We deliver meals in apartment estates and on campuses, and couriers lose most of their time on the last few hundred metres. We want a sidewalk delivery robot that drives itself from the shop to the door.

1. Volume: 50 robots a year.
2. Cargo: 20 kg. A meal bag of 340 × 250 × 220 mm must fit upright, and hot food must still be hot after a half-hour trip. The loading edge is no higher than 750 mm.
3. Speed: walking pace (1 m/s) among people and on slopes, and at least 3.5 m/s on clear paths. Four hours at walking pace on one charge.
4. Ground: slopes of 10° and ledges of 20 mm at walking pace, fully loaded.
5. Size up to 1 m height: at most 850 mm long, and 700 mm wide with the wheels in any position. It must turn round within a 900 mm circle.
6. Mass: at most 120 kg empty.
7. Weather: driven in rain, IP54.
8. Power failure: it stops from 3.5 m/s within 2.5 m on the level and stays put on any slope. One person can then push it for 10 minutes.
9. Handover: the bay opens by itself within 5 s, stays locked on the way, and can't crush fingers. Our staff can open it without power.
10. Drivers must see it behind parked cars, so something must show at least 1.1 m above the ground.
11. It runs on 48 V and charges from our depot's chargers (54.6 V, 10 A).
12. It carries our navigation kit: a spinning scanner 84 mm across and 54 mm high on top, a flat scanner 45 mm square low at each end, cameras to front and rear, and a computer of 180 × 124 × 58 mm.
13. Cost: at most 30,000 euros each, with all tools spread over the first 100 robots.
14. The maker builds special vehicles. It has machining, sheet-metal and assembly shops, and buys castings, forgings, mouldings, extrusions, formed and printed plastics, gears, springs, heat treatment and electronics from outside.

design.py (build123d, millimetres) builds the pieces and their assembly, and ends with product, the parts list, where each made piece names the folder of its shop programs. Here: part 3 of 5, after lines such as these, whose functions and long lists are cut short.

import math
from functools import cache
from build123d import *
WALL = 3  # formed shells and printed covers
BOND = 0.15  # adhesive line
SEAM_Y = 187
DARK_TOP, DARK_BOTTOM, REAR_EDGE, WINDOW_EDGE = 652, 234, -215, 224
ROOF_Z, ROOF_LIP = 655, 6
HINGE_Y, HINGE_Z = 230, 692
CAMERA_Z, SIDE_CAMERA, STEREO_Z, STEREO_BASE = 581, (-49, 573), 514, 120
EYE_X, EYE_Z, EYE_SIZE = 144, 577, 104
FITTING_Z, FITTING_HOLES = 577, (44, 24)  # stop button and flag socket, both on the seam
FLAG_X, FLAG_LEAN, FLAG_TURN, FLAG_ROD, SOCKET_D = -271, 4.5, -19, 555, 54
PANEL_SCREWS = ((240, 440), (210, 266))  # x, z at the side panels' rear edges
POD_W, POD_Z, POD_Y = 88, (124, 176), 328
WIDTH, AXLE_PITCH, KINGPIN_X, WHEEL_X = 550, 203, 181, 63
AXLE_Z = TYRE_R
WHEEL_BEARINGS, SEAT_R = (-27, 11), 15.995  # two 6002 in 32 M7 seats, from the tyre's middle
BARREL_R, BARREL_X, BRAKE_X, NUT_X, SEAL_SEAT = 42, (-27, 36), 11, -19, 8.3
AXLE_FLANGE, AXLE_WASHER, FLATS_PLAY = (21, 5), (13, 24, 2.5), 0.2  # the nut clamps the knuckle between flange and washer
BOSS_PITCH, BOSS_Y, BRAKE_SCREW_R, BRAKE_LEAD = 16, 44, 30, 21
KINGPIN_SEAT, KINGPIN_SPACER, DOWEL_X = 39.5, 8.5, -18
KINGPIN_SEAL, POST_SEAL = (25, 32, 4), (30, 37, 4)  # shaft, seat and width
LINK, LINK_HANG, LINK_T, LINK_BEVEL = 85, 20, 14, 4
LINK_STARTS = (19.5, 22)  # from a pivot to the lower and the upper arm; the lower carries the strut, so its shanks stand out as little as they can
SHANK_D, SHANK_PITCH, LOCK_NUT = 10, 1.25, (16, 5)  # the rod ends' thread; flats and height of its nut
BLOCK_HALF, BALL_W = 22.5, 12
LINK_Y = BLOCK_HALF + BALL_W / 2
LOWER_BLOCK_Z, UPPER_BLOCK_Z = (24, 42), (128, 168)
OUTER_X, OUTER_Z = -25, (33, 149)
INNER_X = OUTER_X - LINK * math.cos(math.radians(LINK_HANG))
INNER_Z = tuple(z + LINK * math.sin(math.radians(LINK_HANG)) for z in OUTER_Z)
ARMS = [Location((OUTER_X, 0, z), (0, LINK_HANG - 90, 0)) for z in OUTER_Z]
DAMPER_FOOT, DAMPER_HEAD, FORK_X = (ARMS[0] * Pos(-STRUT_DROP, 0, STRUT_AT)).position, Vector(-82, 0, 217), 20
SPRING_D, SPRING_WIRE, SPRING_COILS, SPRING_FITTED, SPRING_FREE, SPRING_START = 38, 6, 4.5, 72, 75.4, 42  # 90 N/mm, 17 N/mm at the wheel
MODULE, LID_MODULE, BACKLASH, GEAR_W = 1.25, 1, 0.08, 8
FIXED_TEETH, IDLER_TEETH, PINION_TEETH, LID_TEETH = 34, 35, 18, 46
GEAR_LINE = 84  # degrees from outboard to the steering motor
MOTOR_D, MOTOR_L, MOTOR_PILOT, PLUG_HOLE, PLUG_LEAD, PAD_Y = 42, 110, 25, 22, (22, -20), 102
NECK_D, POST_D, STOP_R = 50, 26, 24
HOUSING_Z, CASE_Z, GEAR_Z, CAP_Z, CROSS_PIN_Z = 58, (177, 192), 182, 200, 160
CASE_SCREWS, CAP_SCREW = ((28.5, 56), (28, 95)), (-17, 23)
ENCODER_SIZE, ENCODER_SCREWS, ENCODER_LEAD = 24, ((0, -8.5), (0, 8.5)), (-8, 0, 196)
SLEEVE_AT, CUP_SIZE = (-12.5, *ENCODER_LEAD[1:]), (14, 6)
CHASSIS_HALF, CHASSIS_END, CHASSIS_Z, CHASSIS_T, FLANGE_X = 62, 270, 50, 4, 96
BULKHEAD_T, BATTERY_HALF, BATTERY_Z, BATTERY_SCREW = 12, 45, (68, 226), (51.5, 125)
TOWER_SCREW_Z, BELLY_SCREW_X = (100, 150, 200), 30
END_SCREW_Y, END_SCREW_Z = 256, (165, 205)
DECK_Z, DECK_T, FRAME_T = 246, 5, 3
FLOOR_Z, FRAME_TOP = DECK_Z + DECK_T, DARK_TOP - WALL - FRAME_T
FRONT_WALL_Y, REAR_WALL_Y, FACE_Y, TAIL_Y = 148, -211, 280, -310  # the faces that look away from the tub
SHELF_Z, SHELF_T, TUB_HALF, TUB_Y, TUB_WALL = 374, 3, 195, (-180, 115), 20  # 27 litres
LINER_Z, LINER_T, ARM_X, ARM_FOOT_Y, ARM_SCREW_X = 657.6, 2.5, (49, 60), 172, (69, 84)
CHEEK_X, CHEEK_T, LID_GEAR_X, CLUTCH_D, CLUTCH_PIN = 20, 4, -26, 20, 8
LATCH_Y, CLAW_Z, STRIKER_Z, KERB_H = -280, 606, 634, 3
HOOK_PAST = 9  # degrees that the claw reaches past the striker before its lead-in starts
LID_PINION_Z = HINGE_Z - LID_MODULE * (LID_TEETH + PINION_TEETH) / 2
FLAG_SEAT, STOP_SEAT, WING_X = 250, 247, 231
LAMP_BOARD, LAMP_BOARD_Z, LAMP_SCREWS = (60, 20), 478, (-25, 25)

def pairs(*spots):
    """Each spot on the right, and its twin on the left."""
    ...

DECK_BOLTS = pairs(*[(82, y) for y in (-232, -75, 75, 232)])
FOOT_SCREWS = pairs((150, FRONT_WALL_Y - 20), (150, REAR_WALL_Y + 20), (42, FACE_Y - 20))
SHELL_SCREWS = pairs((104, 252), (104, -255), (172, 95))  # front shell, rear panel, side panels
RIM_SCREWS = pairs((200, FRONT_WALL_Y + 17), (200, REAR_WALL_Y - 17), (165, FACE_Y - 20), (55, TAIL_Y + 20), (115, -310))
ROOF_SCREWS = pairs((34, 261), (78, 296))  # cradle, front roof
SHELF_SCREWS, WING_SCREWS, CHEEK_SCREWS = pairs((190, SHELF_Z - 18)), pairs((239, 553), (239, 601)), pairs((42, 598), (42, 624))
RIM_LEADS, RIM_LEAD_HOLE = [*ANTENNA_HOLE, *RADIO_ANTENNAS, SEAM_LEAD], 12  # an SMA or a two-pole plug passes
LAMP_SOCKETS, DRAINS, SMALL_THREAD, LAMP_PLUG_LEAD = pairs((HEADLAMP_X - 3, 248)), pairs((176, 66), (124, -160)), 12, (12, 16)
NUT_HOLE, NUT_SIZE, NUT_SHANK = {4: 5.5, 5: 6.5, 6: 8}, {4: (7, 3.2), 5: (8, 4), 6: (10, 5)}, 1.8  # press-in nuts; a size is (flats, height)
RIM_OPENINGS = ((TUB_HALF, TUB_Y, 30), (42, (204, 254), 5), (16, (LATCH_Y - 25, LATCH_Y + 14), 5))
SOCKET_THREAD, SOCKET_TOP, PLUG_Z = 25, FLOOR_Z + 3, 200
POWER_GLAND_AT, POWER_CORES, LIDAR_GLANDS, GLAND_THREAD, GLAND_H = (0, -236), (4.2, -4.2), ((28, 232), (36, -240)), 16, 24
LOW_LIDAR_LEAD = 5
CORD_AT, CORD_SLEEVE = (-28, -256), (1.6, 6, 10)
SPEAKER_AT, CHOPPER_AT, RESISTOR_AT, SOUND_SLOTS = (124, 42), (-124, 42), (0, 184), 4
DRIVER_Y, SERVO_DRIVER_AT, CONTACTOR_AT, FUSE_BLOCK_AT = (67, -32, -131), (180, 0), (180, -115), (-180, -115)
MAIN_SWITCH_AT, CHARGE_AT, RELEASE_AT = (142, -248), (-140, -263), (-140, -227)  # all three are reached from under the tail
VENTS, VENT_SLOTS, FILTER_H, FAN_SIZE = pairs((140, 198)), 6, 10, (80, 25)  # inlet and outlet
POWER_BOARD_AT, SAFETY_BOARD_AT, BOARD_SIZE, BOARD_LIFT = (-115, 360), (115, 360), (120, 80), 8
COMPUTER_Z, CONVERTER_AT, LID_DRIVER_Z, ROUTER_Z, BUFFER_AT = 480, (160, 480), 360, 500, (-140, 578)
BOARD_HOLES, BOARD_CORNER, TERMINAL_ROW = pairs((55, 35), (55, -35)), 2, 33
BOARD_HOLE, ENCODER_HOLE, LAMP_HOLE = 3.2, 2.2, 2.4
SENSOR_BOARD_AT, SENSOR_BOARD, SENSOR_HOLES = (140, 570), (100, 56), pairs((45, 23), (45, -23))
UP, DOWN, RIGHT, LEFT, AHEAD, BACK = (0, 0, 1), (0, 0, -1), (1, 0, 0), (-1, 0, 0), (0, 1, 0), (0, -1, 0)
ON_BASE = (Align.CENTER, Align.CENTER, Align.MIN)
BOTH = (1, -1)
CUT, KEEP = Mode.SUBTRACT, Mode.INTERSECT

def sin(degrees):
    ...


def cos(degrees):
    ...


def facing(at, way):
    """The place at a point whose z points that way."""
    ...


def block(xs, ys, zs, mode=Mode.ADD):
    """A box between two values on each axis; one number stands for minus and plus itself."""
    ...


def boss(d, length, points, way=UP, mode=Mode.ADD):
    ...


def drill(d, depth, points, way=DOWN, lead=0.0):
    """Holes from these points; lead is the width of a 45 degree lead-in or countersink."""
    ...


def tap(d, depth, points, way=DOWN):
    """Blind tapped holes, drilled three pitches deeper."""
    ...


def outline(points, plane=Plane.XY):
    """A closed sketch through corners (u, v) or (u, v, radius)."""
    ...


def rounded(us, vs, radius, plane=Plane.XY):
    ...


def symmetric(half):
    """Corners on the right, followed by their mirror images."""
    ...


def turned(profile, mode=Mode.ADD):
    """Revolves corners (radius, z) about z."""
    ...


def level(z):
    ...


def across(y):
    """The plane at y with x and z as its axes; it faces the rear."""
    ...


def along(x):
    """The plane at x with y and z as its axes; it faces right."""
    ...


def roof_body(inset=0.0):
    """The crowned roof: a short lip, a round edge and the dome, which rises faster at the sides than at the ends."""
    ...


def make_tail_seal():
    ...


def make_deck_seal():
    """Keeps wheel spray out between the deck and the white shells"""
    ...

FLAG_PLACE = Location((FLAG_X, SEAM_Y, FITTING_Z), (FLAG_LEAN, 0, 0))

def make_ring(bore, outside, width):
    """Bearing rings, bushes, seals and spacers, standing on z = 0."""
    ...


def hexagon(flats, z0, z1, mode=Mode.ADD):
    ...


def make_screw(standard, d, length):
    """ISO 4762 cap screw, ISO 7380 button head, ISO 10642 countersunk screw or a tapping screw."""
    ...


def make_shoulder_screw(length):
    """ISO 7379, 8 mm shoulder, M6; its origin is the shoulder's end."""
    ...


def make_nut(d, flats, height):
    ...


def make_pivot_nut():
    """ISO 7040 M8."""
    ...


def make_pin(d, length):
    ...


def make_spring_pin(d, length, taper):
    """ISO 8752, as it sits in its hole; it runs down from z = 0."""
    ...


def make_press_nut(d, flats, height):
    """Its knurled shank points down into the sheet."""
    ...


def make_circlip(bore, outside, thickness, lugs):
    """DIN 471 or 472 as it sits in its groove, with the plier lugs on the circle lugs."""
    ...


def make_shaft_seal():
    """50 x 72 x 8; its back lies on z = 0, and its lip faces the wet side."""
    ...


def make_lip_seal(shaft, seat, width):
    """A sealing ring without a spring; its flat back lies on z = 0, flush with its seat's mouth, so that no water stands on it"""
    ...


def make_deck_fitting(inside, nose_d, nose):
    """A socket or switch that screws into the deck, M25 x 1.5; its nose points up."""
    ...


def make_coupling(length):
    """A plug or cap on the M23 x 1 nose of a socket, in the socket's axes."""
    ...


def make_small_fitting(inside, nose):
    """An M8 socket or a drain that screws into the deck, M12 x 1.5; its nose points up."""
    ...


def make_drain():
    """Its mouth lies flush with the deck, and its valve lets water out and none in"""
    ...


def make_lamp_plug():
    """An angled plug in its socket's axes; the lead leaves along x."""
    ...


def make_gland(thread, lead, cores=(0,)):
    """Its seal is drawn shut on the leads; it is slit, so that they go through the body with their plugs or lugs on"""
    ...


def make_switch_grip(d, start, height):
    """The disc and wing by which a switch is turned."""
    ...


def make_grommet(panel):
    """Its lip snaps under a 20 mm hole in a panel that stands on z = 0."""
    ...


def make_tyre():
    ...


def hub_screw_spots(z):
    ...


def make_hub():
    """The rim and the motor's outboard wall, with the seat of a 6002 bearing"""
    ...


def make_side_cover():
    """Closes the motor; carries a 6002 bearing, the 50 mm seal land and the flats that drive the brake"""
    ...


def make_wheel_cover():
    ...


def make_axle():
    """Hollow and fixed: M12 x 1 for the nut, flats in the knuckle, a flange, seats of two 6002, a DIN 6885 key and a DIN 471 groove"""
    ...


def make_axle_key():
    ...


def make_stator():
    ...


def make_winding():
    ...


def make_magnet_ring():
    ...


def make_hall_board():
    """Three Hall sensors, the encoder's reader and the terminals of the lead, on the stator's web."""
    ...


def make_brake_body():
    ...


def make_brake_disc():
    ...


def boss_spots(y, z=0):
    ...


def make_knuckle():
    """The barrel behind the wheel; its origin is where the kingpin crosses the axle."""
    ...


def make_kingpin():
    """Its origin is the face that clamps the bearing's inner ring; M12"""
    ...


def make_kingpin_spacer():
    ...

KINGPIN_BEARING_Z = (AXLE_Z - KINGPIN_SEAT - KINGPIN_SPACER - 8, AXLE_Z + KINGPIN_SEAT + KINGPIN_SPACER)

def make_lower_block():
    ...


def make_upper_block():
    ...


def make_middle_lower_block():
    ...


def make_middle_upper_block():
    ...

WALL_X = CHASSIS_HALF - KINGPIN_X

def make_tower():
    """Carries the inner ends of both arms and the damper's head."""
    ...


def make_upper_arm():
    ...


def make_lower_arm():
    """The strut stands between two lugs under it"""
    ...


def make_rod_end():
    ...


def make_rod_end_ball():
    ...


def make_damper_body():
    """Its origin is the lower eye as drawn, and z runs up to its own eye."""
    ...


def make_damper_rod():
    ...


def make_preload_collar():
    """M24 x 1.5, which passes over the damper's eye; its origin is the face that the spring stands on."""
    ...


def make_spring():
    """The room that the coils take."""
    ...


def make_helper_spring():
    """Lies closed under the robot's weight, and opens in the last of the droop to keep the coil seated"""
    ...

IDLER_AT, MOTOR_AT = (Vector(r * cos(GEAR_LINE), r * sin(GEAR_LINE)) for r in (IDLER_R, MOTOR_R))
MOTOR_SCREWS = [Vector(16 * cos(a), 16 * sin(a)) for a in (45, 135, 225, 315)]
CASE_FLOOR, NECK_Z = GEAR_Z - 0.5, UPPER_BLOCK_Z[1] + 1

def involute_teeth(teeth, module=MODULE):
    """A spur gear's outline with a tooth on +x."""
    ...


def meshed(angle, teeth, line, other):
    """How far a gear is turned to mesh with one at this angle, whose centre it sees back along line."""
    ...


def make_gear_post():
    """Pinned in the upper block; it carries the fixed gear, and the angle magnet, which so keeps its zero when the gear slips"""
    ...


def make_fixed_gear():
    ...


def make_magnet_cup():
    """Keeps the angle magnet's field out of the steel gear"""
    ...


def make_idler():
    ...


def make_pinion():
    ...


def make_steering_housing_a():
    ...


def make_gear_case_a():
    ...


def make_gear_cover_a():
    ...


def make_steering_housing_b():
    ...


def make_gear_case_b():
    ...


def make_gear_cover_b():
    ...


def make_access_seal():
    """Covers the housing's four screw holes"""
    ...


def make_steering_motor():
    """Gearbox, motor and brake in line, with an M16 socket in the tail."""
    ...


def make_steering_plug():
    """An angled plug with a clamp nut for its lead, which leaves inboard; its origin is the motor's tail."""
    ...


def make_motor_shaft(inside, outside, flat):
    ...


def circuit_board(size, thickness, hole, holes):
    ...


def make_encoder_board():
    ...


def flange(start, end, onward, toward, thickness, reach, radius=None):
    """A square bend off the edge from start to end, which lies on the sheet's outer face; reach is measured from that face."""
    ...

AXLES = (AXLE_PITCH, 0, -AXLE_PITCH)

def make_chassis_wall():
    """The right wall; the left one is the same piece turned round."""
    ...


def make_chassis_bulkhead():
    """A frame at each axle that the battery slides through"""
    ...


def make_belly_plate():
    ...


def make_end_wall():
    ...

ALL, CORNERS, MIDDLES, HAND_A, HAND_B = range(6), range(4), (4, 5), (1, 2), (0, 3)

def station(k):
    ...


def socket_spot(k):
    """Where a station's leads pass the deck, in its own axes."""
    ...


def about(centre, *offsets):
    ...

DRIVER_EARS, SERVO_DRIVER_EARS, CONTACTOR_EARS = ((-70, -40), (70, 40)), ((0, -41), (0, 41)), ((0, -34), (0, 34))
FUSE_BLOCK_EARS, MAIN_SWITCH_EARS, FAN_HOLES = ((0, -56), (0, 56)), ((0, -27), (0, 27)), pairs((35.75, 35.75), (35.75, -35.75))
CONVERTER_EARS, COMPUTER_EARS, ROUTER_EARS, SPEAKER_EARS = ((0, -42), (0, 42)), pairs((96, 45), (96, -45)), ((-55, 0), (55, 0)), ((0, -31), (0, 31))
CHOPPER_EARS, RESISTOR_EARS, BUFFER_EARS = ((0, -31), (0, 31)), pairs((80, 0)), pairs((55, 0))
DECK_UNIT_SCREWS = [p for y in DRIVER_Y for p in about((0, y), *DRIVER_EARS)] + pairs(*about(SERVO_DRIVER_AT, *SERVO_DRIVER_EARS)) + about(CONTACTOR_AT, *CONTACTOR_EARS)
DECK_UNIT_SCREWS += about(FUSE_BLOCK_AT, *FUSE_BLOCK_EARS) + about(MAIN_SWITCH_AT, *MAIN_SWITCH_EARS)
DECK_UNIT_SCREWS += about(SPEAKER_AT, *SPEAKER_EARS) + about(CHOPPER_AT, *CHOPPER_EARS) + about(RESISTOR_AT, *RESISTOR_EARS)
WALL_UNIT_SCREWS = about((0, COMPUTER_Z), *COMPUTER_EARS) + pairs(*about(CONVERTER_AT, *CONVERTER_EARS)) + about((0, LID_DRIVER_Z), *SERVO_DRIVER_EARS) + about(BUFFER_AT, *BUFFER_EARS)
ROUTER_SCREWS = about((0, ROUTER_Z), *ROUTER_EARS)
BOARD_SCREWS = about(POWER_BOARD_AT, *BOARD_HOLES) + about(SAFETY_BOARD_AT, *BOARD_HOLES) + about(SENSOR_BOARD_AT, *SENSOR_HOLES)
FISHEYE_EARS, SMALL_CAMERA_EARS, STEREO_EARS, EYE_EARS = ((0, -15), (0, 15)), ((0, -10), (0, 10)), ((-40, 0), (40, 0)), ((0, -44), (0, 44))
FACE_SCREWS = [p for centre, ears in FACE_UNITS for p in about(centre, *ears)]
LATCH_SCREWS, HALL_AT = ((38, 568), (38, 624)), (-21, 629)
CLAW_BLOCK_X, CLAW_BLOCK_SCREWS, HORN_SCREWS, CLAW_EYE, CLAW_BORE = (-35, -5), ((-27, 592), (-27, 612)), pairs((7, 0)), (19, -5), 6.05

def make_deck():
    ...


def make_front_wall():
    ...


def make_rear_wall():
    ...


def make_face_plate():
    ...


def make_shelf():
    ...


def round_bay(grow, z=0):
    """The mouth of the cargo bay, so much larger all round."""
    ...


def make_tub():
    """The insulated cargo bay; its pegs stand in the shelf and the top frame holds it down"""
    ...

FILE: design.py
def make_lid_cleat():
    with BuildPart() as cleat:
        extrude(outline(symmetric([(96, HINGE_Z - 15), (160, 702), (160, 740)]), across(ARM_FOOT_Y)), 17, BACK)
        add(roof_body(WALL + BOND), mode=KEEP)
        drill(6, 11, pairs(*[(x, ARM_FOOT_Y, HINGE_Z) for x in ARM_SCREW_X]), BACK)
    return cleat.part


@cache
def liner_body(inset=0.0):
    """The roof's inside with the well that comes down to the gasket."""
    with BuildPart() as well:
        extrude(rounded(TUB_HALF + 17 + inset, (TUB_Y[0] - 17 - inset, TUB_Y[1] + 17 + inset), 47 + inset, level(LINER_Z + LINER_T - inset)), 90, taper=-5)
        fillet(well.edges().group_by(Axis.Z)[0], 3 + inset)
    with BuildPart() as body:
        add(roof_body(WALL + BOND + inset))
        add(well.part, mode=CUT)
        fillet([e for e in body.edges(Select.LAST) if e.bounding_box().min.Z > LINER_Z + 14 and well.part.is_inside(e @ 0.5, 0.01)], 3 + LINER_T - inset)
    return body.part


def make_lid_liner():
    with BuildPart() as liner:
        add(liner_body())
        extrude(rounded(TUB_HALF + 38, (TUB_Y[0] - 42, TUB_Y[1] + 38), 68, level(ROOF_Z)), 100, UP, mode=KEEP)
        add(liner_body(LINER_T), mode=CUT)
    return liner.part


def make_lid_gasket():
    with BuildPart() as gasket:
        for grow, mode in ((11, Mode.ADD), (3, CUT)):
            extrude(round_bay(grow), 8, UP, mode=mode)
    return gasket.part


def kerb(half, ys, radius):
    """Keeps rain on the rim out of an opening."""
    with BuildPart() as ring:
        extrude(rounded(half + 4, (ys[0] - 4, ys[1] + 2), radius + 2), KERB_H, UP)
        extrude(rounded(half, ys, radius), KERB_H, UP, mode=CUT)
    return ring.part


def make_hinge_kerb():
    return kerb(*RIM_OPENINGS[1])


def make_latch_kerb():
    return kerb(*RIM_OPENINGS[2])


LID_MOTOR_HOLES = [(u, v) for u in (13, -35) for v in (-15, 15)]


def hinge_cheek(side):
    x, root = side * CHEEK_X, FRONT_WALL_Y + 2 * CHEEK_T
    corners = [(root, 586), (200, 586, 10), (253, 608, 5), (253, 676, 10), (HINGE_Y + 11, HINGE_Z + 14, 8), (HINGE_Y - 11, HINGE_Z + 14, 8), (207, 676, 10), (207, 636, 6), (root, 636)]
    extrude(outline(corners, along(x)), CHEEK_T, (side, 0, 0))
    flange((x, root, 586), (x, root, 636), BACK, (side, 0, 0), CHEEK_T, 32)
    drill(5.5, CHEEK_T, [(u, FRONT_WALL_Y, z) for u, z in CHEEK_SCREWS if u * side > 0], AHEAD)
    drill(14, CHEEK_T, [(x, HINGE_Y, HINGE_Z)], (side, 0, 0))  # flanged bush 12 x 14


def make_plain_cheek():
    with BuildPart() as cheek:
        hinge_cheek(1)
    return cheek.part


def make_motor_cheek():
    with BuildPart() as cheek:
        hinge_cheek(-1)
        drill(13.2, CHEEK_T, [(-CHEEK_X, HINGE_Y, LID_PINION_Z)], LEFT)
        drill(4.5, CHEEK_T, [(-CHEEK_X - CHEEK_T, HINGE_Y + v, LID_PINION_Z + u) for u, v in LID_MOTOR_HOLES], RIGHT, 2.23)
    return cheek.part


SHAFT_PINS = (LID_GEAR_X - CLUTCH_PIN, -sum(ARM_X) / 2, sum(ARM_X) / 2)


def make_hinge_shaft():
    end, collar = ARM_X[1] + 1, CHEEK_X + CHEEK_T + 1.3
    with BuildPart() as shaft:
        turned([(0, -end), (5.5, -end), (5.985, 0.5 - end), (5.985, collar), (8, collar), (8, collar + 3), (5.985, collar + 3), (5.985, end - 0.5), (5.5, end), (0, end)])
        drill(4, 12, [(6, 0, z) for z in SHAFT_PINS], LEFT)
    return shaft.part


def make_lid_gear():
    with BuildPart() as gear:
        extrude(involute_teeth(LID_TEETH, LID_MODULE), GEAR_W, UP)
        boss(28, 15.5, [(0, 0, 0)])
        drill(CLUTCH_D + 2, 15.5, [(0, 0, 0)], UP, 0.5)
    return gear.part


def make_clutch_hub():
    """Drives the lid's shaft from the gear through a 20 x 22 tolerance ring, which slips when a hand forces the lid."""
    with BuildPart() as hub:
        turned([(6, -0.7), (CLUTCH_D / 2, -0.7), (CLUTCH_D / 2, 15), (CLUTCH_D / 2 - 0.5, 15.5), (6, 15.5)])
        drill(4, CLUTCH_D, [(CLUTCH_D / 2, 0, CLUTCH_PIN)], LEFT)
    return hub.part


def make_hinge_arm():
    """Its origin lies on the hinge's axis, in the middle of the robot."""
    foot = ARM_FOOT_Y - HINGE_Y
    with BuildPart() as arm:
        extrude(outline([(ARM_X[0], 12), (ARM_X[0], foot), (92, foot), (92, foot + 8), (ARM_X[1], foot + 8, 3.5), (ARM_X[1], 12)]), 12, both=True)
        fillet(arm.edges().filter_by(Axis.X).group_by(Axis.Y)[-1], 8)
        drill(12, 11, [(ARM_X[0], 0, 0)], RIGHT, 0.3)
        drill(4, 24, [(sum(ARM_X) / 2, 0, 12)])
        drill(5.5, 8, [(x, foot, 0) for x in ARM_SCREW_X], AHEAD)
    return arm.part


def make_lid_motor():
    with BuildPart() as motor:
        extrude(rounded((-40, 18), 20, 3), 33, DOWN)
        boss(13, 1, [(0, 0, 0)])
        boss(31.5, 52, [(-40, 0, -16.5)], LEFT)
        drill(8.1, 30, [(0, 0, 1)])
        drill(4, 6, [(u, v, 0) for u, v in LID_MOTOR_HOLES])
    return motor.part


LID_MAGNET_AT = (-13, LATCH_Y, STRIKER_Z + 9)


def make_striker():
    with BuildPart() as striker:
        extrude(outline(symmetric([(13, 664), (40, 690), (40, 720)]), across(LATCH_Y)), 9, both=True)
        add(roof_body(WALL + BOND), mode=KEEP)
        block(13, (LATCH_Y - 9, LATCH_Y + 9), (STRIKER_Z - 8, 664))
        block(4, 400, (600, STRIKER_Z + 16), CUT)
        drill(6.1, 26, [(13, LATCH_Y, STRIKER_Z)], LEFT)
        drill(6.2, 3, [LID_MAGNET_AT], RIGHT)
    return striker.part


def make_claw():
    """Seen along the servo's shaft, with the striker's pin on +y and the robot's front on +x."""
    hook = STRIKER_Z - CLAW_Z + 3.3
    on_hook = lambda angle: (hook * sin(angle), hook * cos(angle))
    with BuildPart() as claw:
        extrude(outline([(-11, -11, 8), (24, -11, 4), (24, 1, 4), (13, 4, 3), (13, hook + 6.7, 6), (-12, hook + 6.7, 3), (-12, hook + 1.5), on_hook(-HOOK_PAST), (4, hook - 3), (4, 12, 4), (-11, 9, 5)]), FRAME_T, UP)
        with BuildSketch():
            with BuildLine():
                throat = ThreePointArc(on_hook(-HOOK_PAST), on_hook(0), on_hook(3))  # round the pivot, so that a pull on the lid can't turn it
                corner = TangentArc(throat @ 1, (4, hook - 3), tangent=throat % 1)
                Line(corner @ 1, throat @ 0)
            make_face()
        extrude(amount=FRAME_T, dir=UP, mode=CUT)
        for d, spots in ((3.4, HORN_SCREWS), (CLAW_BORE, [(0, 0)]), (3, [CLAW_EYE])):
            drill(d, FRAME_T, [(x, y, 0) for x, y in spots], UP)
    return claw.part


def make_claw_block():
    """Holds the pin that the claw turns on, which takes a pull on the lid off the servo; its origin lies on the pin's axis."""
    back = TAIL_Y + FRAME_T - LATCH_Y
    with BuildPart() as post:
        block(CLAW_BLOCK_X, (back, back + 40), (-22, 14))
        tap(4, 11, [(x, back, z - CLAW_Z) for x, z in CLAW_BLOCK_SCREWS], AHEAD)
        drill(6, 30, [(CLAW_BLOCK_X[1], 0, 0)], LEFT)
    return post.part


SERVO_EAR_X, SERVO_EARS = 18.5, (14, -34)


def make_latch_bracket():
    root = TAIL_Y + 3 * FRAME_T
    with BuildPart() as bracket:
        extrude(outline([(root, 560), (LATCH_Y + 17, 560, 4), (LATCH_Y + 17, 632, 4), (root, 632)], along(SERVO_EAR_X)), FRAME_T, RIGHT)
        flange((SERVO_EAR_X, root, 560), (SERVO_EAR_X, root, 632), BACK, RIGHT, FRAME_T, 28)
        block((0, 30), (LATCH_Y - 10.4, LATCH_Y + 10.4), (CLAW_Z - 30.4, CLAW_Z + 10.4), CUT)
        drill(3, FRAME_T, [(SERVO_EAR_X, LATCH_Y, CLAW_Z + v) for v in SERVO_EARS], RIGHT)
        drill(4.5, FRAME_T, [(x, TAIL_Y + FRAME_T, z) for x, z in LATCH_SCREWS], AHEAD)
    return bracket.part


def make_latch_servo():
    """In the claw's axes, from the robot's centre plane."""
    with BuildPart() as servo:
        block(10, (-30, 10), (8, 45))
        block(9, (-37, 17), (SERVO_EAR_X - 2.5, SERVO_EAR_X))
        drill(3.4, 3, [(0, v, SERVO_EAR_X) for v in SERVO_EARS])
        drill(6.1, 6, [(0, 0, 8)], UP)
    return servo.part


def make_servo_horn():
    with BuildPart() as horn:
        turned([(0, 1.5), (10, 1.5), (10, 5), (3, 5), (3, 14), (0, 14)])
        drill(3, 3.5, [(x, y, 5) for x, y in HORN_SCREWS])
    return horn.part

# ---------------------------------------------------------------- bought electrics and sensors; each stands on z = 0
def make_unit(size, ears, fins=0):
    """A cased unit on a 4 mm base plate with ears for M4 screws."""
    x, y, height = size
    with BuildPart() as unit:
        extrude(rounded(x / 2, y / 2, 3), height, UP)
        extrude(rounded(max(x / 2, *(u + 5 for u, _ in ears)), max(y / 2, *(v + 5 for _, v in ears)), 3), 4, UP)
        drill(4.5, 4, [(u, v, 0) for u, v in ears], UP)
        if fins:
            with Locations((0, 0, height)), GridLocations((x - 16) / (fins - 1), 0, fins, 1):
                Box(4, y, height / 2, mode=CUT)
    return unit.part


def make_main_switch():
    with BuildPart() as switch:
        add(make_unit((44, 44, 45), MAIN_SWITCH_EARS))
        boss(31.5, DECK_T + 1, [(0, 0, 0)], DOWN)
    return switch.part


def make_air_filter():
    """The cassette; its mat is left undrawn"""
    with BuildPart() as cassette:
        extrude(rounded(41, 41, 4), FILTER_H, UP)
        extrude(rounded(36, 31, 6), FILTER_H, UP, mode=CUT)
        with Locations((0, 0, FILTER_H - 1)), GridLocations(0, 8, 1, 7):
            Box(74, 1.5, 2)
        drill(4.5, FILTER_H, [(x, y, 0) for x, y in FAN_HOLES], UP)
    return cassette.part


def make_fan():
    """Frame, motor and struts; the blades are left undrawn"""
    size, height = FAN_SIZE
    with BuildPart() as fan:
        extrude(rounded(size / 2, size / 2, 4), height, UP)
        drill(size - 4, height, [(0, 0, 0)], UP)
        boss(32, height - 2, [(0, 0, 2)])
        with Locations((0, 0, height - 1.5)), PolarLocations(0, 2, 0, 180):
            Box(size - 2, 4, 3)
        drill(4.5, height, [(x, y, 0) for x, y in FAN_HOLES], UP)
    return fan.part


def make_speaker():
    """Its cone looks down through slots in the deck, between the front and the middle wheel"""
    with BuildPart() as speaker:
        add(make_unit((52, 52, 24), SPEAKER_EARS))
        turned([(0, 0), (22, 0), (22, 2), (7, 8), (0, 6)], CUT)
    return speaker.part


def make_antenna(d, height):
    """Its lead and plug go through the rim ahead of its spigot, and its adhesive pad seals the hole"""
    with BuildPart() as antenna:
        add(make_pin(d, height))
        boss(RIM_LEAD_HOLE - 0.5, DARK_TOP - FRAME_TOP, [(0, 0, 0)], DOWN)
    return antenna.part


def make_standoff():
    with BuildPart() as standoff:
        hexagon(5.5, 0, BOARD_LIFT)
        boss(3, 5, [(0, 0, 0)], DOWN)
        drill(3, 6, [(0, 0, BOARD_LIFT)])
    return standoff.part


def make_battery():
    back = -AXLE_PITCH - BULKHEAD_T / 2
    with BuildPart() as battery:
        extrude(rounded(BATTERY_HALF - 0.6, (BATTERY_Z[0], BATTERY_Z[1] - 1.5), 5, across(back)), 2 * AXLE_PITCH + BULKHEAD_T, AHEAD)
        chamfer(battery.faces().sort_by(Axis.Y)[-1].edges(), 2)
        block(56.5, (back - 4, back), (BATTERY_SCREW[1] - 25, BATTERY_SCREW[1] + 25))
        drill(5.5, 4, pairs((BATTERY_SCREW[0], back, BATTERY_SCREW[1])), BACK)
        extrude(rounded((back - 32, back + 10), (110, 215), 8, along(-30)), 14, RIGHT)  # handle
        block((-31, -15), (back - 24, back - 4), (120, 205), CUT)
    return battery.part


def make_camera(size, lenses, lens_d, reach, ears):
    """A camera with tapped M3 holes in its back and a barrel for each lens."""
    with BuildPart() as camera:
        extrude(rounded(size[0] / 2, size[1] / 2, 3), size[2], UP)
        boss(lens_d, reach, [(x, 0, 0) for x in lenses])
        drill(3, 6, [(u, v, 0) for u, v in ears], UP)
    return camera.part


def make_lens(d, rise):
    with BuildPart() as lens:
        with BuildSketch(Plane.XZ):
            with BuildLine():
                dome = TangentArc((0, rise), (d / 2, 0), tangent=(1, 0))
                Polyline(dome @ 1, (0, 0), dome @ 0)
            make_face()
        revolve(axis=Axis.Z)
    return lens.part


def make_front_lens_seal():
    """Lens seals grip a camera's barrel, and are squeezed by a quarter to a third between its case and the shell"""
    return make_ring(35, 47, 6)


def make_rear_lens_seal():
    return make_ring(35, 47, 15)


def make_small_lens_seal():
    return make_ring(15.8, 29, 8)


def make_eye_panel():
    with BuildPart() as panel:
        block(EYE_SIZE / 2, EYE_SIZE / 2, (0, 8))
        with Locations((0, 0, 8)), GridLocations(EYE_SIZE / 12, EYE_SIZE / 12, 12, 12):
            Cylinder(2.5, 1.6, align=ON_BASE)
        drill(3, 6, [(u, v, 0) for u, v in EYE_EARS], UP)
    return panel.part


def make_low_lidar():
    """Hangs head down; its origin is the underside of its case."""
    with BuildPart() as lidar:
        extrude(rounded(22.5, (-23, 22), 3), 23.5, UP)
        turned([(0, 0), (22, 0), (21, -12, 2), (0, -12)])
        drill(3, 6, pairs((17, -23, 12)), AHEAD)
    return lidar.part


def make_hall_switch():
    with BuildPart() as switch:
        extrude(rounded(6, (-6, 15), 2), 32, UP)
        drill(3, 6, [(0, 0, 0)], UP)
    return switch.part


def make_stop_body():
    with BuildPart() as body:
        turned([(0, -36), (10.9, -36), (11, -13), (11, 0), (14.75, 0), (14.75, 8), (9.15, 8), (9.15, 1), (0, 1)])
    return body.part


def make_stop_head():
    with BuildPart() as head:
        turned([(0, 5), (9, 5), (9, 14), (20, 14), (20, 29, 5), (0, 30)])
    return head.part


def make_power_board():
    return circuit_board(BOARD_SIZE, 1.6, BOARD_HOLE, BOARD_HOLES)


def make_safety_board():
    return circuit_board(BOARD_SIZE, 1.6, BOARD_HOLE, BOARD_HOLES)


def make_sensor_board():
    return circuit_board(SENSOR_BOARD, 1.6, BOARD_HOLE, SENSOR_HOLES)


def make_lamp_board():
    return circuit_board(LAMP_BOARD, 1.6, LAMP_HOLE, [(x, 0) for x in LAMP_SCREWS])


# ---------------------------------------------------------------- places
COPIES = {}  # for each piece, the wheel station of each copy (None on the body)
HERE, TURNED_ROUND = Location(), Rot(0, 0, 180)
ENDS = [HERE, TURNED_ROUND]
HUB = Location((WHEEL_X, 0, AXLE_Z), (0, 90, 0))
LINKS = [arm * Pos(0, side * LINK_Y) for arm in ARMS for side in BOTH]
DAMPER = Location(DAMPER_FOOT, (0, -Vector(UP).get_angle(DAMPER_HEAD - DAMPER_FOOT), 0))
KINGPIN_BEARINGS = [Pos(0, 0, z) for z in KINGPIN_BEARING_Z]
LATCH = Plane((0, LATCH_Y, CLAW_Z), x_dir=AHEAD, z_dir=RIGHT).location
FLAG_HEAD = FLAG_PLACE * Location((0, 0, FLAG_ROD), (0, 0, FLAG_TURN))
FISHEYE_REACH, SMALL_REACH, STEREO_REACH = 56, 50, 41.5
FISHEYE_CASE, SMALL_CASE, STEREO_CASE = 34, 30.9, 30.3


def put(name, piece, places=(HERE,), k=None):
    COPIES.setdefault(name, []).extend([k] * len(places))
    return [place * piece for place in places]


def at_wheels(name, piece, places=(HERE,), stations=ALL):
    """Copies at wheel stations; places may depend on the side (1 or -1 in the station's y) that its leads leave by."""
    return [copy for k in stations for copy in put(name, piece, [station(k) * p for p in (places(lead_side(k)) if callable(places) else places)], k)]


def lead_side(k):
    return 1 if socket_spot(k).Y > 0 else -1


def on_axle(x):
    return Location((x, 0, AXLE_Z), (0, 90, 0))


def handed(spot, hand, z, turn=0):
    x, y = tuple(spot)[:2]
    return Location((x, hand * y, z), (0, 0, turn))


def idler_turn(hand):
    return meshed(0, FIXED_TEETH, hand * GEAR_LINE, IDLER_TEETH)


def pinion_turn(hand):
    return meshed(idler_turn(hand), IDLER_TEETH, hand * GEAR_LINE, PINION_TEETH)


def on_level(z, way, spots):
    return [facing((x, y, z), way) for x, y in spots]


def on_wall(y, out, spots):
    """Upright on a plate at y that looks forward (1) or back (-1)."""
    return [Plane((x, y, z), x_dir=(-out, 0, 0), z_dir=(0, out, 0)).location for x, z in spots]


def on_hinge(x, z=HINGE_Z, way=LEFT):
    return Plane((x, HINGE_Y, z), x_dir=UP, z_dir=way).location


def pivot_seats(x, zs, sides):
    return [facing((x, side * (BLOCK_HALF + BALL_W), z), (0, side, 0)) for z in zs for side in sides]


def nut_seats(d):
    """Sheet and place of each press-in nut of one size; they stand wherever a sheet is thinner than its screw."""
    under_tabs = lambda n: on_level(FRAME_TOP - FRAME_T, DOWN, RIM_SCREWS[2 * n:2 * n + 2])
    in_end_wall = [facing((side * (CHASSIS_HALF - CHASSIS_T - FRAME_T), END_SCREW_Y, z), (-side, 0, 0)) for side in BOTH for z in END_SCREW_Z]
    sheets = {
        4: {
            "Front wall-1": on_wall(FRONT_WALL_Y - FRAME_T, -1, WALL_UNIT_SCREWS),
            "Rear wall-1": on_wall(REAR_WALL_Y + FRAME_T, 1, pairs(*PANEL_SCREWS) + ROUTER_SCREWS),
            "Tail plate-1": on_wall(TAIL_Y, -1, LATCH_SCREWS),
        },
        5: {
            "Front wall-1": under_tabs(0) + on_wall(FRONT_WALL_Y - FRAME_T, -1, CHEEK_SCREWS),
            "Rear wall-1": under_tabs(1),
            "Face plate-1": under_tabs(2),
            "Tail plate-1": under_tabs(3),
            "Shelf-1": on_wall(FRONT_WALL_Y - FRAME_T - SHELF_T, -1, SHELF_SCREWS) + on_wall(REAR_WALL_Y + FRAME_T + SHELF_T, 1, SHELF_SCREWS),
            **{f"End wall-{n}": [end * p for p in in_end_wall] for n, end in enumerate(ENDS, 1)},
        },
        6: {f"Chassis wall-{n}": on_level(DECK_Z - CHASSIS_T, DOWN, DECK_BOLTS[n - 1::2]) for n in (1, 2)},
    }
    return [(sheet, place) for sheet, places in sheets[d].items() for place in places]


def put_nuts(d):
    return put(f"Press nut M{d}", make_press_nut(d, *NUT_SIZE[d]), [place for _, place in nut_seats(d)])


def cap(d, length):
    return make_screw("ISO4762", d, length)


def button(d, length):
    return make_screw("ISO7380", d, length)


if __name__ == "__main__":
    lid_pinion_turn = Rot(0, 0, meshed(0, LID_TEETH, 180, PINION_TEETH))
    fisheyes = [*on_wall(FACE_Y, 1, [(0, CAMERA_Z)]), *on_wall(TAIL_Y, -1, [(0, CAMERA_Z)])]
    stop_place = facing((STOP_SEAT, SEAM_Y, FITTING_Z), RIGHT)
    servo_driver, converter, ball = make_unit((52, 72, 22), SERVO_DRIVER_EARS), make_unit((74, 74, 32), CONVERTER_EARS, 7), make_rod_end_ball()
    wheel_sockets, (charge_place, release_place) = [station(k) * facing(socket_spot(k), DOWN) for k in ALL], on_level(DECK_Z, DOWN, [CHARGE_AT, RELEASE_AT])
    lamp_sockets = [Plane((x, y, DECK_Z), x_dir=(x, 0, 0), z_dir=DOWN).location for x, y in LAMP_SOCKETS]
    arm_screws = pairs(*[(x, HINGE_Z) for x in ARM_SCREW_X])
    inserts = [*on_level(FLOOR_Z, DOWN, SHELL_SCREWS), *on_level(FRAME_TOP, UP, RIM_SCREWS[8:]), *on_level(DARK_TOP, DOWN, ROOF_SCREWS), *on_wall(FRONT_WALL_Y, -1, WING_SCREWS), *on_wall(ARM_FOOT_Y, 1, arm_screws), facing((-FLAG_SEAT, SEAM_Y, FITTING_Z + 3), RIGHT)]
    assembly = Compound(children=[
        *put("Chassis bulkhead", make_chassis_bulkhead(), [Pos(0, y) for y in AXLES]),  # Chassis bulkhead
        *put("Belly plate", make_belly_plate()),  # Belly plate
        *put("Belly screw", button(6, 16), on_level(CHASSIS_Z, DOWN, pairs(*[(BELLY_SCREW_X, y) for y in AXLES]))),  # Belly screw
        *put("Chassis wall", make_chassis_wall(), ENDS),  # Chassis wall
        *at_wheels("Tower", make_tower()),  # Tower
        *at_wheels("Tower screw", cap(6, 20), [facing((WALL_X + 8, 0, z), RIGHT) for z in TOWER_SCREW_Z]),  # Tower screw
        *put("Deck", make_deck()),  # Deck
        *put_nuts(6),  # Press nut M6
        *put_nuts(5),  # Press nut M5
        *put_nuts(4),  # Press nut M4
        *put("Deck screw", button(6, 16), on_level(FLOOR_Z, UP, DECK_BOLTS)),  # Deck screw
        *put("Wheel socket", make_deck_fitting(SOCKET_TOP - DECK_Z, 23, 14), wheel_sockets),  # Wheel socket
        *put("Wheel plug", make_coupling(DECK_Z - PLUG_Z), wheel_sockets),  # Wheel plug
        *put("Charge inlet", make_deck_fitting(20, 23, 14), [charge_place]),  # Charge inlet
        *put("Charge cap", make_coupling(20), [charge_place]),  # Charge cap
        *put("Release switch", make_deck_fitting(30, 20, 6), [release_place]),  # Release switch
        *put("Release key", make_switch_grip(16, 6, 12), [release_place]),  # Release key
        *put("Main switch", make_main_switch(), [Pos(*MAIN_SWITCH_AT, FLOOR_Z)]),  # Main switch
        *put("Main switch knob", make_switch_grip(30, 1, 15), on_level(DECK_Z, DOWN, [MAIN_SWITCH_AT])),  # Main switch knob
        *put("Lamp socket", make_small_fitting(SOCKET_TOP - DECK_Z, 10), lamp_sockets),  # Lamp socket
        *put("Lamp plug", make_lamp_plug(), lamp_sockets),  # Lamp plug
        *put("Deck drain", make_drain(), on_level(DECK_Z, DOWN, DRAINS)),  # Deck drain
        *put("Power gland", make_gland(SOCKET_THREAD, 7, POWER_CORES), [Pos(*POWER_GLAND_AT, FLOOR_Z)]),  # Power gland
        *put("Lidar gland", make_gland(GLAND_THREAD, LOW_LIDAR_LEAD), [Pos(x, y, FLOOR_Z) for x, y in LIDAR_GLANDS]),  # Lidar gland
        *put("Cord sleeve", make_ring(*CORD_SLEEVE), [Pos(*CORD_AT, DECK_Z - 2)]),  # Cord sleeve
        *put("Battery", make_battery()),  # Battery
        *put("Battery screw", cap(5, 12), on_wall(-AXLE_PITCH - BULKHEAD_T / 2 - 4, -1, pairs(BATTERY_SCREW))),  # Battery screw
        *put("End wall", make_end_wall(), ENDS),  # End wall
        *put("End grommet", make_grommet(FRAME_T), [end * facing((0, CHASSIS_END - FRAME_T, POD_Z[0] + 12), AHEAD) for end in ENDS]),  # End grommet

        *at_wheels("Lower arm", make_lower_arm(), ARMS[:1]),  # Lower arm
        *at_wheels("Upper arm", make_upper_arm(), ARMS[1:]),  # Upper arm
        *at_wheels("Lock nut", make_nut(SHANK_D, *LOCK_NUT), [p * Pos(0, 0, z) for n, p in enumerate(LINKS) for z in (LINK_STARTS[n // 2] - LOCK_NUT[1], LINK - LINK_STARTS[n // 2])]),  # Lock nut
        *at_wheels("Rod end", make_rod_end(), [p * end for p in LINKS for end in (Rot(0, 180, 0), Pos(0, 0, LINK))]),  # Rod end
        *at_wheels("Rod end ball", ball, [p * Pos(0, 0, z) for p in LINKS for z in (0, LINK)]),  # Rod end ball
        *at_wheels("Outer pivot screw", button(8, 25), pivot_seats(OUTER_X, OUTER_Z, BOTH)),  # Outer pivot screw
        *at_wheels("Inner pivot screw", cap(8, 80), pivot_seats(INNER_X, INNER_Z, [1])),  # Inner pivot screw
        *at_wheels("Pivot nut", make_pivot_nut(), pivot_seats(INNER_X, INNER_Z, [-1])),  # Pivot nut
        *at_wheels("Damper body", make_damper_body(), [DAMPER]),  # Damper body
        *at_wheels("Damper rod", make_damper_rod(), [DAMPER]),  # Damper rod
        *at_wheels("Coil spring", make_spring(), [DAMPER * Pos(0, 0, SPRING_START)]),  # Coil spring
        *at_wheels("Helper spring", make_helper_spring(), [DAMPER * Pos(0, 0, SPRING_START + SPRING_FITTED)]),  # Helper spring
        *at_wheels("Preload collar", make_preload_collar(), [DAMPER * Pos(0, 0, SPRING_START)]),  # Preload collar
        *at_wheels("Damper head screw", make_shoulder_screw(30), [facing(DAMPER_HEAD + (0, -10.5, 0), AHEAD)]),  # Damper head screw
        *at_wheels("Damper foot screw", make_shoulder_screw(25), [facing(DAMPER_FOOT + (0, -8, 0), AHEAD)]),  # Damper foot screw

        *at_wheels("Knuckle", make_knuckle(), lambda side: [Location((0, 0, AXLE_Z), (90 - 90 * side, 0, 0))]),  # Knuckle
        *at_wheels("Brake body", make_brake_body(), [on_axle(BRAKE_X)]),  # Brake body
        *at_wheels("Brake disc", make_brake_disc(), [on_axle(BRAKE_X)]),  # Brake disc
        *at_wheels("Brake screw", cap(4, 20), [on_axle(BRAKE_X + 12.5) * Pos(0, side * BRAKE_SCREW_R) for side in BOTH]),  # Brake screw
        *at_wheels("Brake lead sleeve", make_ring(3, 5, 16), lambda side: [facing((BARREL_X[0], side * BRAKE_LEAD, AXLE_Z), RIGHT)]),  # Brake lead sleeve
        *at_wheels("Shaft seal", make_shaft_seal(), [facing((BARREL_X[1] - SEAL_SEAT, 0, AXLE_Z), RIGHT)]),  # Shaft seal
        *at_wheels("Kingpin spacer", make_kingpin_spacer(), [facing((0, 0, AXLE_Z + side * KINGPIN_SEAT), (0, 0, side)) for side in (-1, 1)]),  # Kingpin spacer
        *at_wheels("Kingpin", make_kingpin(), [facing((0, 0, KINGPIN_BEARING_Z[0]), DOWN), Pos(0, 0, KINGPIN_BEARING_Z[1] + 8)]),  # Kingpin
        *at_wheels("Lower block", make_lower_block(), stations=CORNERS),  # Lower block
        *at_wheels("Upper block", make_upper_block(), stations=CORNERS),  # Upper block
        *at_wheels("Kingpin bearing inner", make_ring(20, 27.4, 8), KINGPIN_BEARINGS, CORNERS),  # Kingpin bearing inner
        *at_wheels("Kingpin bearing outer", make_ring(28, 36, 8), KINGPIN_BEARINGS, CORNERS),  # Kingpin bearing outer
        *at_wheels("Kingpin circlip", make_circlip(32, 38, 1.5, 31), [p * Pos(0, 0, -1.55) for p in KINGPIN_BEARINGS], CORNERS),  # Kingpin circlip
        *at_wheels("Kingpin seal", make_lip_seal(*KINGPIN_SEAL), [facing((0, 0, LOWER_BLOCK_Z[1]), DOWN)], CORNERS),  # Kingpin seal
        *at_wheels("Middle lower block", make_middle_lower_block(), stations=MIDDLES),  # Middle lower block
        *at_wheels("Middle upper block", make_middle_upper_block(), stations=MIDDLES),  # Middle upper block
        *at_wheels("Block dowel", make_pin(6, 16), [facing((DOWEL_X, 0, AXLE_Z + side * (BARREL_R - 8)), (0, 0, side)) for side in (-1, 1)], MIDDLES),  # Block dowel

        *at_wheels("Axle", make_axle(), [HUB]),  # Axle
        *at_wheels("Axle washer", make_ring(*AXLE_WASHER), [on_axle(NUT_X)]),  # Axle washer
        *at_wheels("Axle nut", make_nut(12, 18, 6), [on_axle(NUT_X - 6)]),  # Axle nut
        *at_wheels("Axle lead sleeve", make_ring(5.5, 7, 16), [on_axle(NUT_X - 8)]),  # Axle lead sleeve
        *at_wheels("Axle key", make_axle_key(), [HUB]),  # Axle key
        *at_wheels("Axle circlip", make_circlip(14.3, 18, 1, 18.2), [HUB * Pos(0, 0, 20.05)]),  # Axle circlip
        *at_wheels("Stator", make_stator(), [HUB]),  # Stator
        *at_wheels("Winding", make_winding(), [HUB]),  # Winding
        *at_wheels("Hall board", make_hall_board(), [HUB]),  # Hall board
        *at_wheels("Wheel bearing inner", make_ring(15, 20.4, 9), [HUB * Pos(0, 0, z) for z in WHEEL_BEARINGS]),  # Wheel bearing inner
        *at_wheels("Wheel bearing outer", make_ring(21, 32, 9), [HUB * Pos(0, 0, z) for z in WHEEL_BEARINGS]),  # Wheel bearing outer
        *at_wheels("Side cover", make_side_cover(), [HUB]),  # Side cover
        *at_wheels("Encoder ring", make_ring(36, 51, 2.5), [HUB * Pos(0, 0, -18)]),  # Encoder ring
        *at_wheels("Hub", make_hub(), [HUB]),  # Hub
        *at_wheels("Magnet ring", make_magnet_ring(), [HUB]),  # Magnet ring
        *at_wheels("Hub screw", button(4, 12), [HUB * facing(p, DOWN) for p in hub_screw_spots(-24)]),  # Hub screw
        *at_wheels("Tyre", make_tyre(), [HUB]),  # Tyre
        *at_wheels("Wheel cover", make_wheel_cover(), [HUB]),  # Wheel cover

        *at_wheels("Steering housing A", make_steering_housing_a(), stations=HAND_A),  # Steering housing A
        *at_wheels("Steering housing B", make_steering_housing_b(), stations=HAND_B),  # Steering housing B
        *at_wheels("Housing screw", button(5, 10), lambda h: [facing(p, (0, h, 0)) for p in boss_spots(h * (BOSS_Y + 3), AXLE_Z)], CORNERS),  # Housing screw
        *at_wheels("Access seal", make_access_seal(), lambda h: [Plane((0, h * PAD_Y, AXLE_Z), x_dir=RIGHT, z_dir=(0, h, 0)).location], CORNERS),  # Access seal
        *at_wheels("Gear case A", make_gear_case_a(), stations=HAND_A),  # Gear case A
        *at_wheels("Gear case B", make_gear_case_b(), stations=HAND_B),  # Gear case B
        *at_wheels("Case bush", make_ring(30.08, 34.08, 8), [Pos(0, 0, CASE_FLOOR - 8)], CORNERS),  # Case bush
        *at_wheels("Post seal", make_lip_seal(*POST_SEAL), [Pos(0, 0, NECK_Z)], CORNERS),  # Post seal
        *at_wheels("Steering motor", make_steering_motor(), lambda h: [handed(MOTOR_AT, h, CASE_Z[0])], CORNERS),  # Steering motor
        *at_wheels("Steering motor shaft", make_motor_shaft(7, 20, 15), lambda h: [handed(MOTOR_AT, h, CASE_Z[0], pinion_turn(h))], CORNERS),  # Steering motor shaft
        *at_wheels("Steering plug", make_steering_plug(), lambda h: [handed(MOTOR_AT, h, CASE_Z[0] - MOTOR_L)], CORNERS),  # Steering plug
        *at_wheels("Motor screw", make_screw("ISO10642", 4, 10), lambda h: [handed(MOTOR_AT + p, h, CASE_FLOOR) for p in MOTOR_SCREWS], CORNERS),  # Motor screw
        *at_wheels("Steering pinion", make_pinion(), lambda h: [handed(MOTOR_AT, h, GEAR_Z, pinion_turn(h))], CORNERS),  # Steering pinion
        *at_wheels("Idler pin", make_pin(8, 18), lambda h: [handed(IDLER_AT, h, CASE_FLOOR - 3.1)], CORNERS),  # Idler pin
        *at_wheels("Idler gear", make_idler(), lambda h: [handed(IDLER_AT, h, GEAR_Z, idler_turn(h))], CORNERS),  # Idler gear
        *at_wheels("Idler bush", make_ring(8.05, 10.05, 10), lambda h: [handed(IDLER_AT, h, GEAR_Z - 0.3)], CORNERS),  # Idler bush
        *at_wheels("Fixed gear", make_fixed_gear(), [Pos(0, 0, GEAR_Z)], CORNERS),  # Fixed gear
        *at_wheels("Gear post", make_gear_post(), [Pos(0, 0, GEAR_Z)], CORNERS),  # Gear post
        *at_wheels("Steering clutch ring", make_ring(POST_D - 0.06, POST_D + 2.06, GEAR_W - 1), [Pos(0, 0, GEAR_Z + 0.5)], CORNERS),  # Steering clutch ring
        *at_wheels("Steering stop pin", make_pin(6, 16), [Pos(-STOP_R, 0, UPPER_BLOCK_Z[1] - 9)], CORNERS),  # Steering stop pin
        *at_wheels("Gear cross pin", make_spring_pin(6, 40, 1.3), [facing((0, 20, CROSS_PIN_Z), AHEAD)], CORNERS),  # Gear cross pin
        *at_wheels("Magnet cup", make_magnet_cup(), [Pos(0, 0, GEAR_Z + GEAR_W - CUP_SIZE[1])], CORNERS),  # Magnet cup
        *at_wheels("Angle magnet", make_pin(6, 3), [Pos(0, 0, GEAR_Z + GEAR_W - 3)], CORNERS),  # Angle magnet
        *at_wheels("Gear cover A", make_gear_cover_a(), stations=HAND_A),  # Gear cover A
        *at_wheels("Gear cover B", make_gear_cover_b(), stations=HAND_B),  # Gear cover B
        *at_wheels("Pinion bush", make_ring(12.03, 14.05, 5), lambda h: [handed(MOTOR_AT, h, CASE_Z[1])], CORNERS),  # Pinion bush
        *at_wheels("Lead grommet", make_ring(3, 5, 16), [facing(SLEEVE_AT, LEFT)], CORNERS),  # Lead grommet
        *at_wheels("Encoder board", make_encoder_board(), [Location((0, 0, CASE_Z[1] + 2), (0, 180, 0))], CORNERS),  # Encoder board
        *at_wheels("Encoder screw", cap(2, 4), on_level(CASE_Z[1] + 1, DOWN, ENCODER_SCREWS), CORNERS),  # Encoder screw
        *at_wheels("Case screw", cap(4, 25), lambda h: [handed(p, h, CAP_Z - 4.2) for p in CASE_SCREWS], CORNERS),  # Case screw
        *at_wheels("Cover screw", cap(4, 10), lambda h: [handed(CAP_SCREW, h, CAP_Z - 4.2)], CORNERS),  # Cover screw

        *put("Wheel driver", make_unit((126, 96, 31), DRIVER_EARS), [Pos(0, y, FLOOR_Z) for y in DRIVER_Y]),  # Wheel driver
        *put("Steering driver", servo_driver, [Pos(x, y, FLOOR_Z) for x, y in pairs(SERVO_DRIVER_AT)]),  # Steering driver
        *put("Contactor", make_unit((56, 56, 60), CONTACTOR_EARS), [Pos(*CONTACTOR_AT, FLOOR_Z)]),  # Contactor
        *put("Fuse block", make_unit((50, 100, 40), FUSE_BLOCK_EARS), [Pos(*FUSE_BLOCK_AT, FLOOR_Z)]),  # Fuse block
        *put("Brake chopper", make_unit((52, 52, 24), CHOPPER_EARS), [Pos(*CHOPPER_AT, FLOOR_Z)]),  # Brake chopper
        *put("Braking resistor", make_unit((150, 60, 14), RESISTOR_EARS), [Pos(*RESISTOR_AT, FLOOR_Z)]),  # Braking resistor
        *put("Speaker", make_speaker(), [Pos(*SPEAKER_AT, FLOOR_Z)]),  # Speaker
        *put("Air filter", make_air_filter(), [Pos(x, y, FLOOR_Z) for x, y in VENTS]),  # Air filter
        *put("Fan", make_fan(), [Pos(*VENTS[0], FLOOR_Z + FILTER_H)]),  # Fan
        *put("Fan screw", cap(4, 40), on_level(FLOOR_Z + FILTER_H + FAN_SIZE[1], UP, about(VENTS[0], *FAN_HOLES))),  # Fan screw
        *put("Filter screw", cap(4, 16), on_level(FLOOR_Z + FILTER_H, UP, about(VENTS[1], *FAN_HOLES))),  # Filter screw
        *put("Tail seal", make_tail_seal()),  # Tail seal
        *put("Deck seal", make_deck_seal()),  # Deck seal

        *put("Deck unit screw", cap(4, 8), on_level(FLOOR_Z + 4, UP, DECK_UNIT_SCREWS)),  # Deck unit screw
        *put("Front wall", make_front_wall()),  # Front wall
        *put("Rear wall", make_rear_wall()),  # Rear wall
        *put("Face plate", make_face_plate()),  # Face plate
        *put("Foot screw", button(5, 8), on_level(FLOOR_Z + FRAME_T, UP, FOOT_SCREWS)),  # Foot screw
        *put("Shelf", make_shelf()),  # Shelf
        *put("Shelf screw", button(5, 10), on_wall(FRONT_WALL_Y, 1, SHELF_SCREWS) + on_wall(REAR_WALL_Y, -1, SHELF_SCREWS)),  # Shelf screw
        *put("Computer", make_unit((180, 124, 58), COMPUTER_EARS, 17), on_wall(FRONT_WALL_Y, 1, [(0, COMPUTER_Z)])),  # Computer
        *put("Logic converter", converter, on_wall(FRONT_WALL_Y, 1, pairs(CONVERTER_AT)[:1])),  # Logic converter
        *put("Servo converter", converter, on_wall(FRONT_WALL_Y, 1, pairs(CONVERTER_AT)[1:])),  # Servo converter
        *put("Lid driver", servo_driver, on_wall(FRONT_WALL_Y, 1, [(0, LID_DRIVER_Z)])),  # Lid driver
        *put("Release battery", make_unit((100, 70, 42), BUFFER_EARS), on_wall(FRONT_WALL_Y, 1, [BUFFER_AT])),  # Release battery
        *put("Wall unit screw", cap(4, 10), on_wall(FRONT_WALL_Y + 4, 1, WALL_UNIT_SCREWS)),  # Wall unit screw
        *put("Standoff", make_standoff(), on_wall(FRONT_WALL_Y, 1, BOARD_SCREWS)),  # Standoff
        *put("Power board", make_power_board(), on_wall(FRONT_WALL_Y + BOARD_LIFT, 1, [POWER_BOARD_AT])),  # Power board
        *put("Safety board", make_safety_board(), on_wall(FRONT_WALL_Y + BOARD_LIFT, 1, [SAFETY_BOARD_AT])),  # Safety board
        *put("Sensor board", make_sensor_board(), on_wall(FRONT_WALL_Y + BOARD_LIFT, 1, [SENSOR_BOARD_AT])),  # Sensor board
        *put("Board screw", cap(3, 6), on_wall(FRONT_WALL_Y + BOARD_LIFT + 1.6, 1, BOARD_SCREWS)),  # Board screw
        *put("Radio router", make_unit((100, 80, 30), ROUTER_EARS), on_wall(REAR_WALL_Y, -1, [(0, ROUTER_Z)])),  # Radio router
        *put("Router screw", cap(4, 10), on_wall(REAR_WALL_Y - 4, -1, ROUTER_SCREWS)),  # Router screw
        *put("Fisheye camera", make_camera((40, 40, FISHEYE_CASE), [0], 36, FISHEYE_REACH, FISHEYE_EARS), fisheyes),  # Fisheye camera
        *put("Fisheye lens", make_lens(33, 11), [p * Pos(0, 0, FISHEYE_REACH) for p in fisheyes]),  # Fisheye lens
        *put("Signal camera", make_camera((30, 30, SMALL_CASE), [0], 16, SMALL_REACH, SMALL_CAMERA_EARS), on_wall(FACE_Y, 1, [SIDE_CAMERA])),  # Signal camera
        *put("Signal camera lens", make_lens(14, 2), on_wall(FACE_Y + SMALL_REACH, 1, [SIDE_CAMERA])),  # Signal camera lens
        *put("Stereo camera", make_camera((160, 28, STEREO_CASE), [-STEREO_BASE / 2, STEREO_BASE / 2], 16, STEREO_REACH, STEREO_EARS), on_wall(FACE_Y, 1, [(0, STEREO_Z)])),  # Stereo camera
        *put("Stereo lens", make_lens(14, 2), on_wall(FACE_Y + STEREO_REACH, 1, pairs((STEREO_BASE / 2, STEREO_Z)))),  # Stereo lens
        *put("Front lens seal", make_front_lens_seal(), [fisheyes[0] * Pos(0, 0, FISHEYE_CASE - 1)]),  # Front lens seal
        *put("Rear lens seal", make_rear_lens_seal(), [fisheyes[1] * Pos(0, 0, FISHEYE_CASE - 2)]),  # Rear lens seal
        *put("Small lens seal", make_small_lens_seal(), on_wall(FACE_Y + SMALL_CASE - 0.7, 1, [SIDE_CAMERA]) + on_wall(FACE_Y + STEREO_CASE - 0.7, 1, pairs((STEREO_BASE / 2, STEREO_Z)))),  # Small lens seal
        *put("Eye panel", make_eye_panel(), on_wall(FACE_Y, 1, pairs((EYE_X, EYE_Z)))),  # Eye panel
        *put("Face screw", cap(3, 8), on_wall(FACE_Y - FRAME_T, -1, FACE_SCREWS)),  # Face screw
        *put("Cargo tub", make_tub()),  # Cargo tub
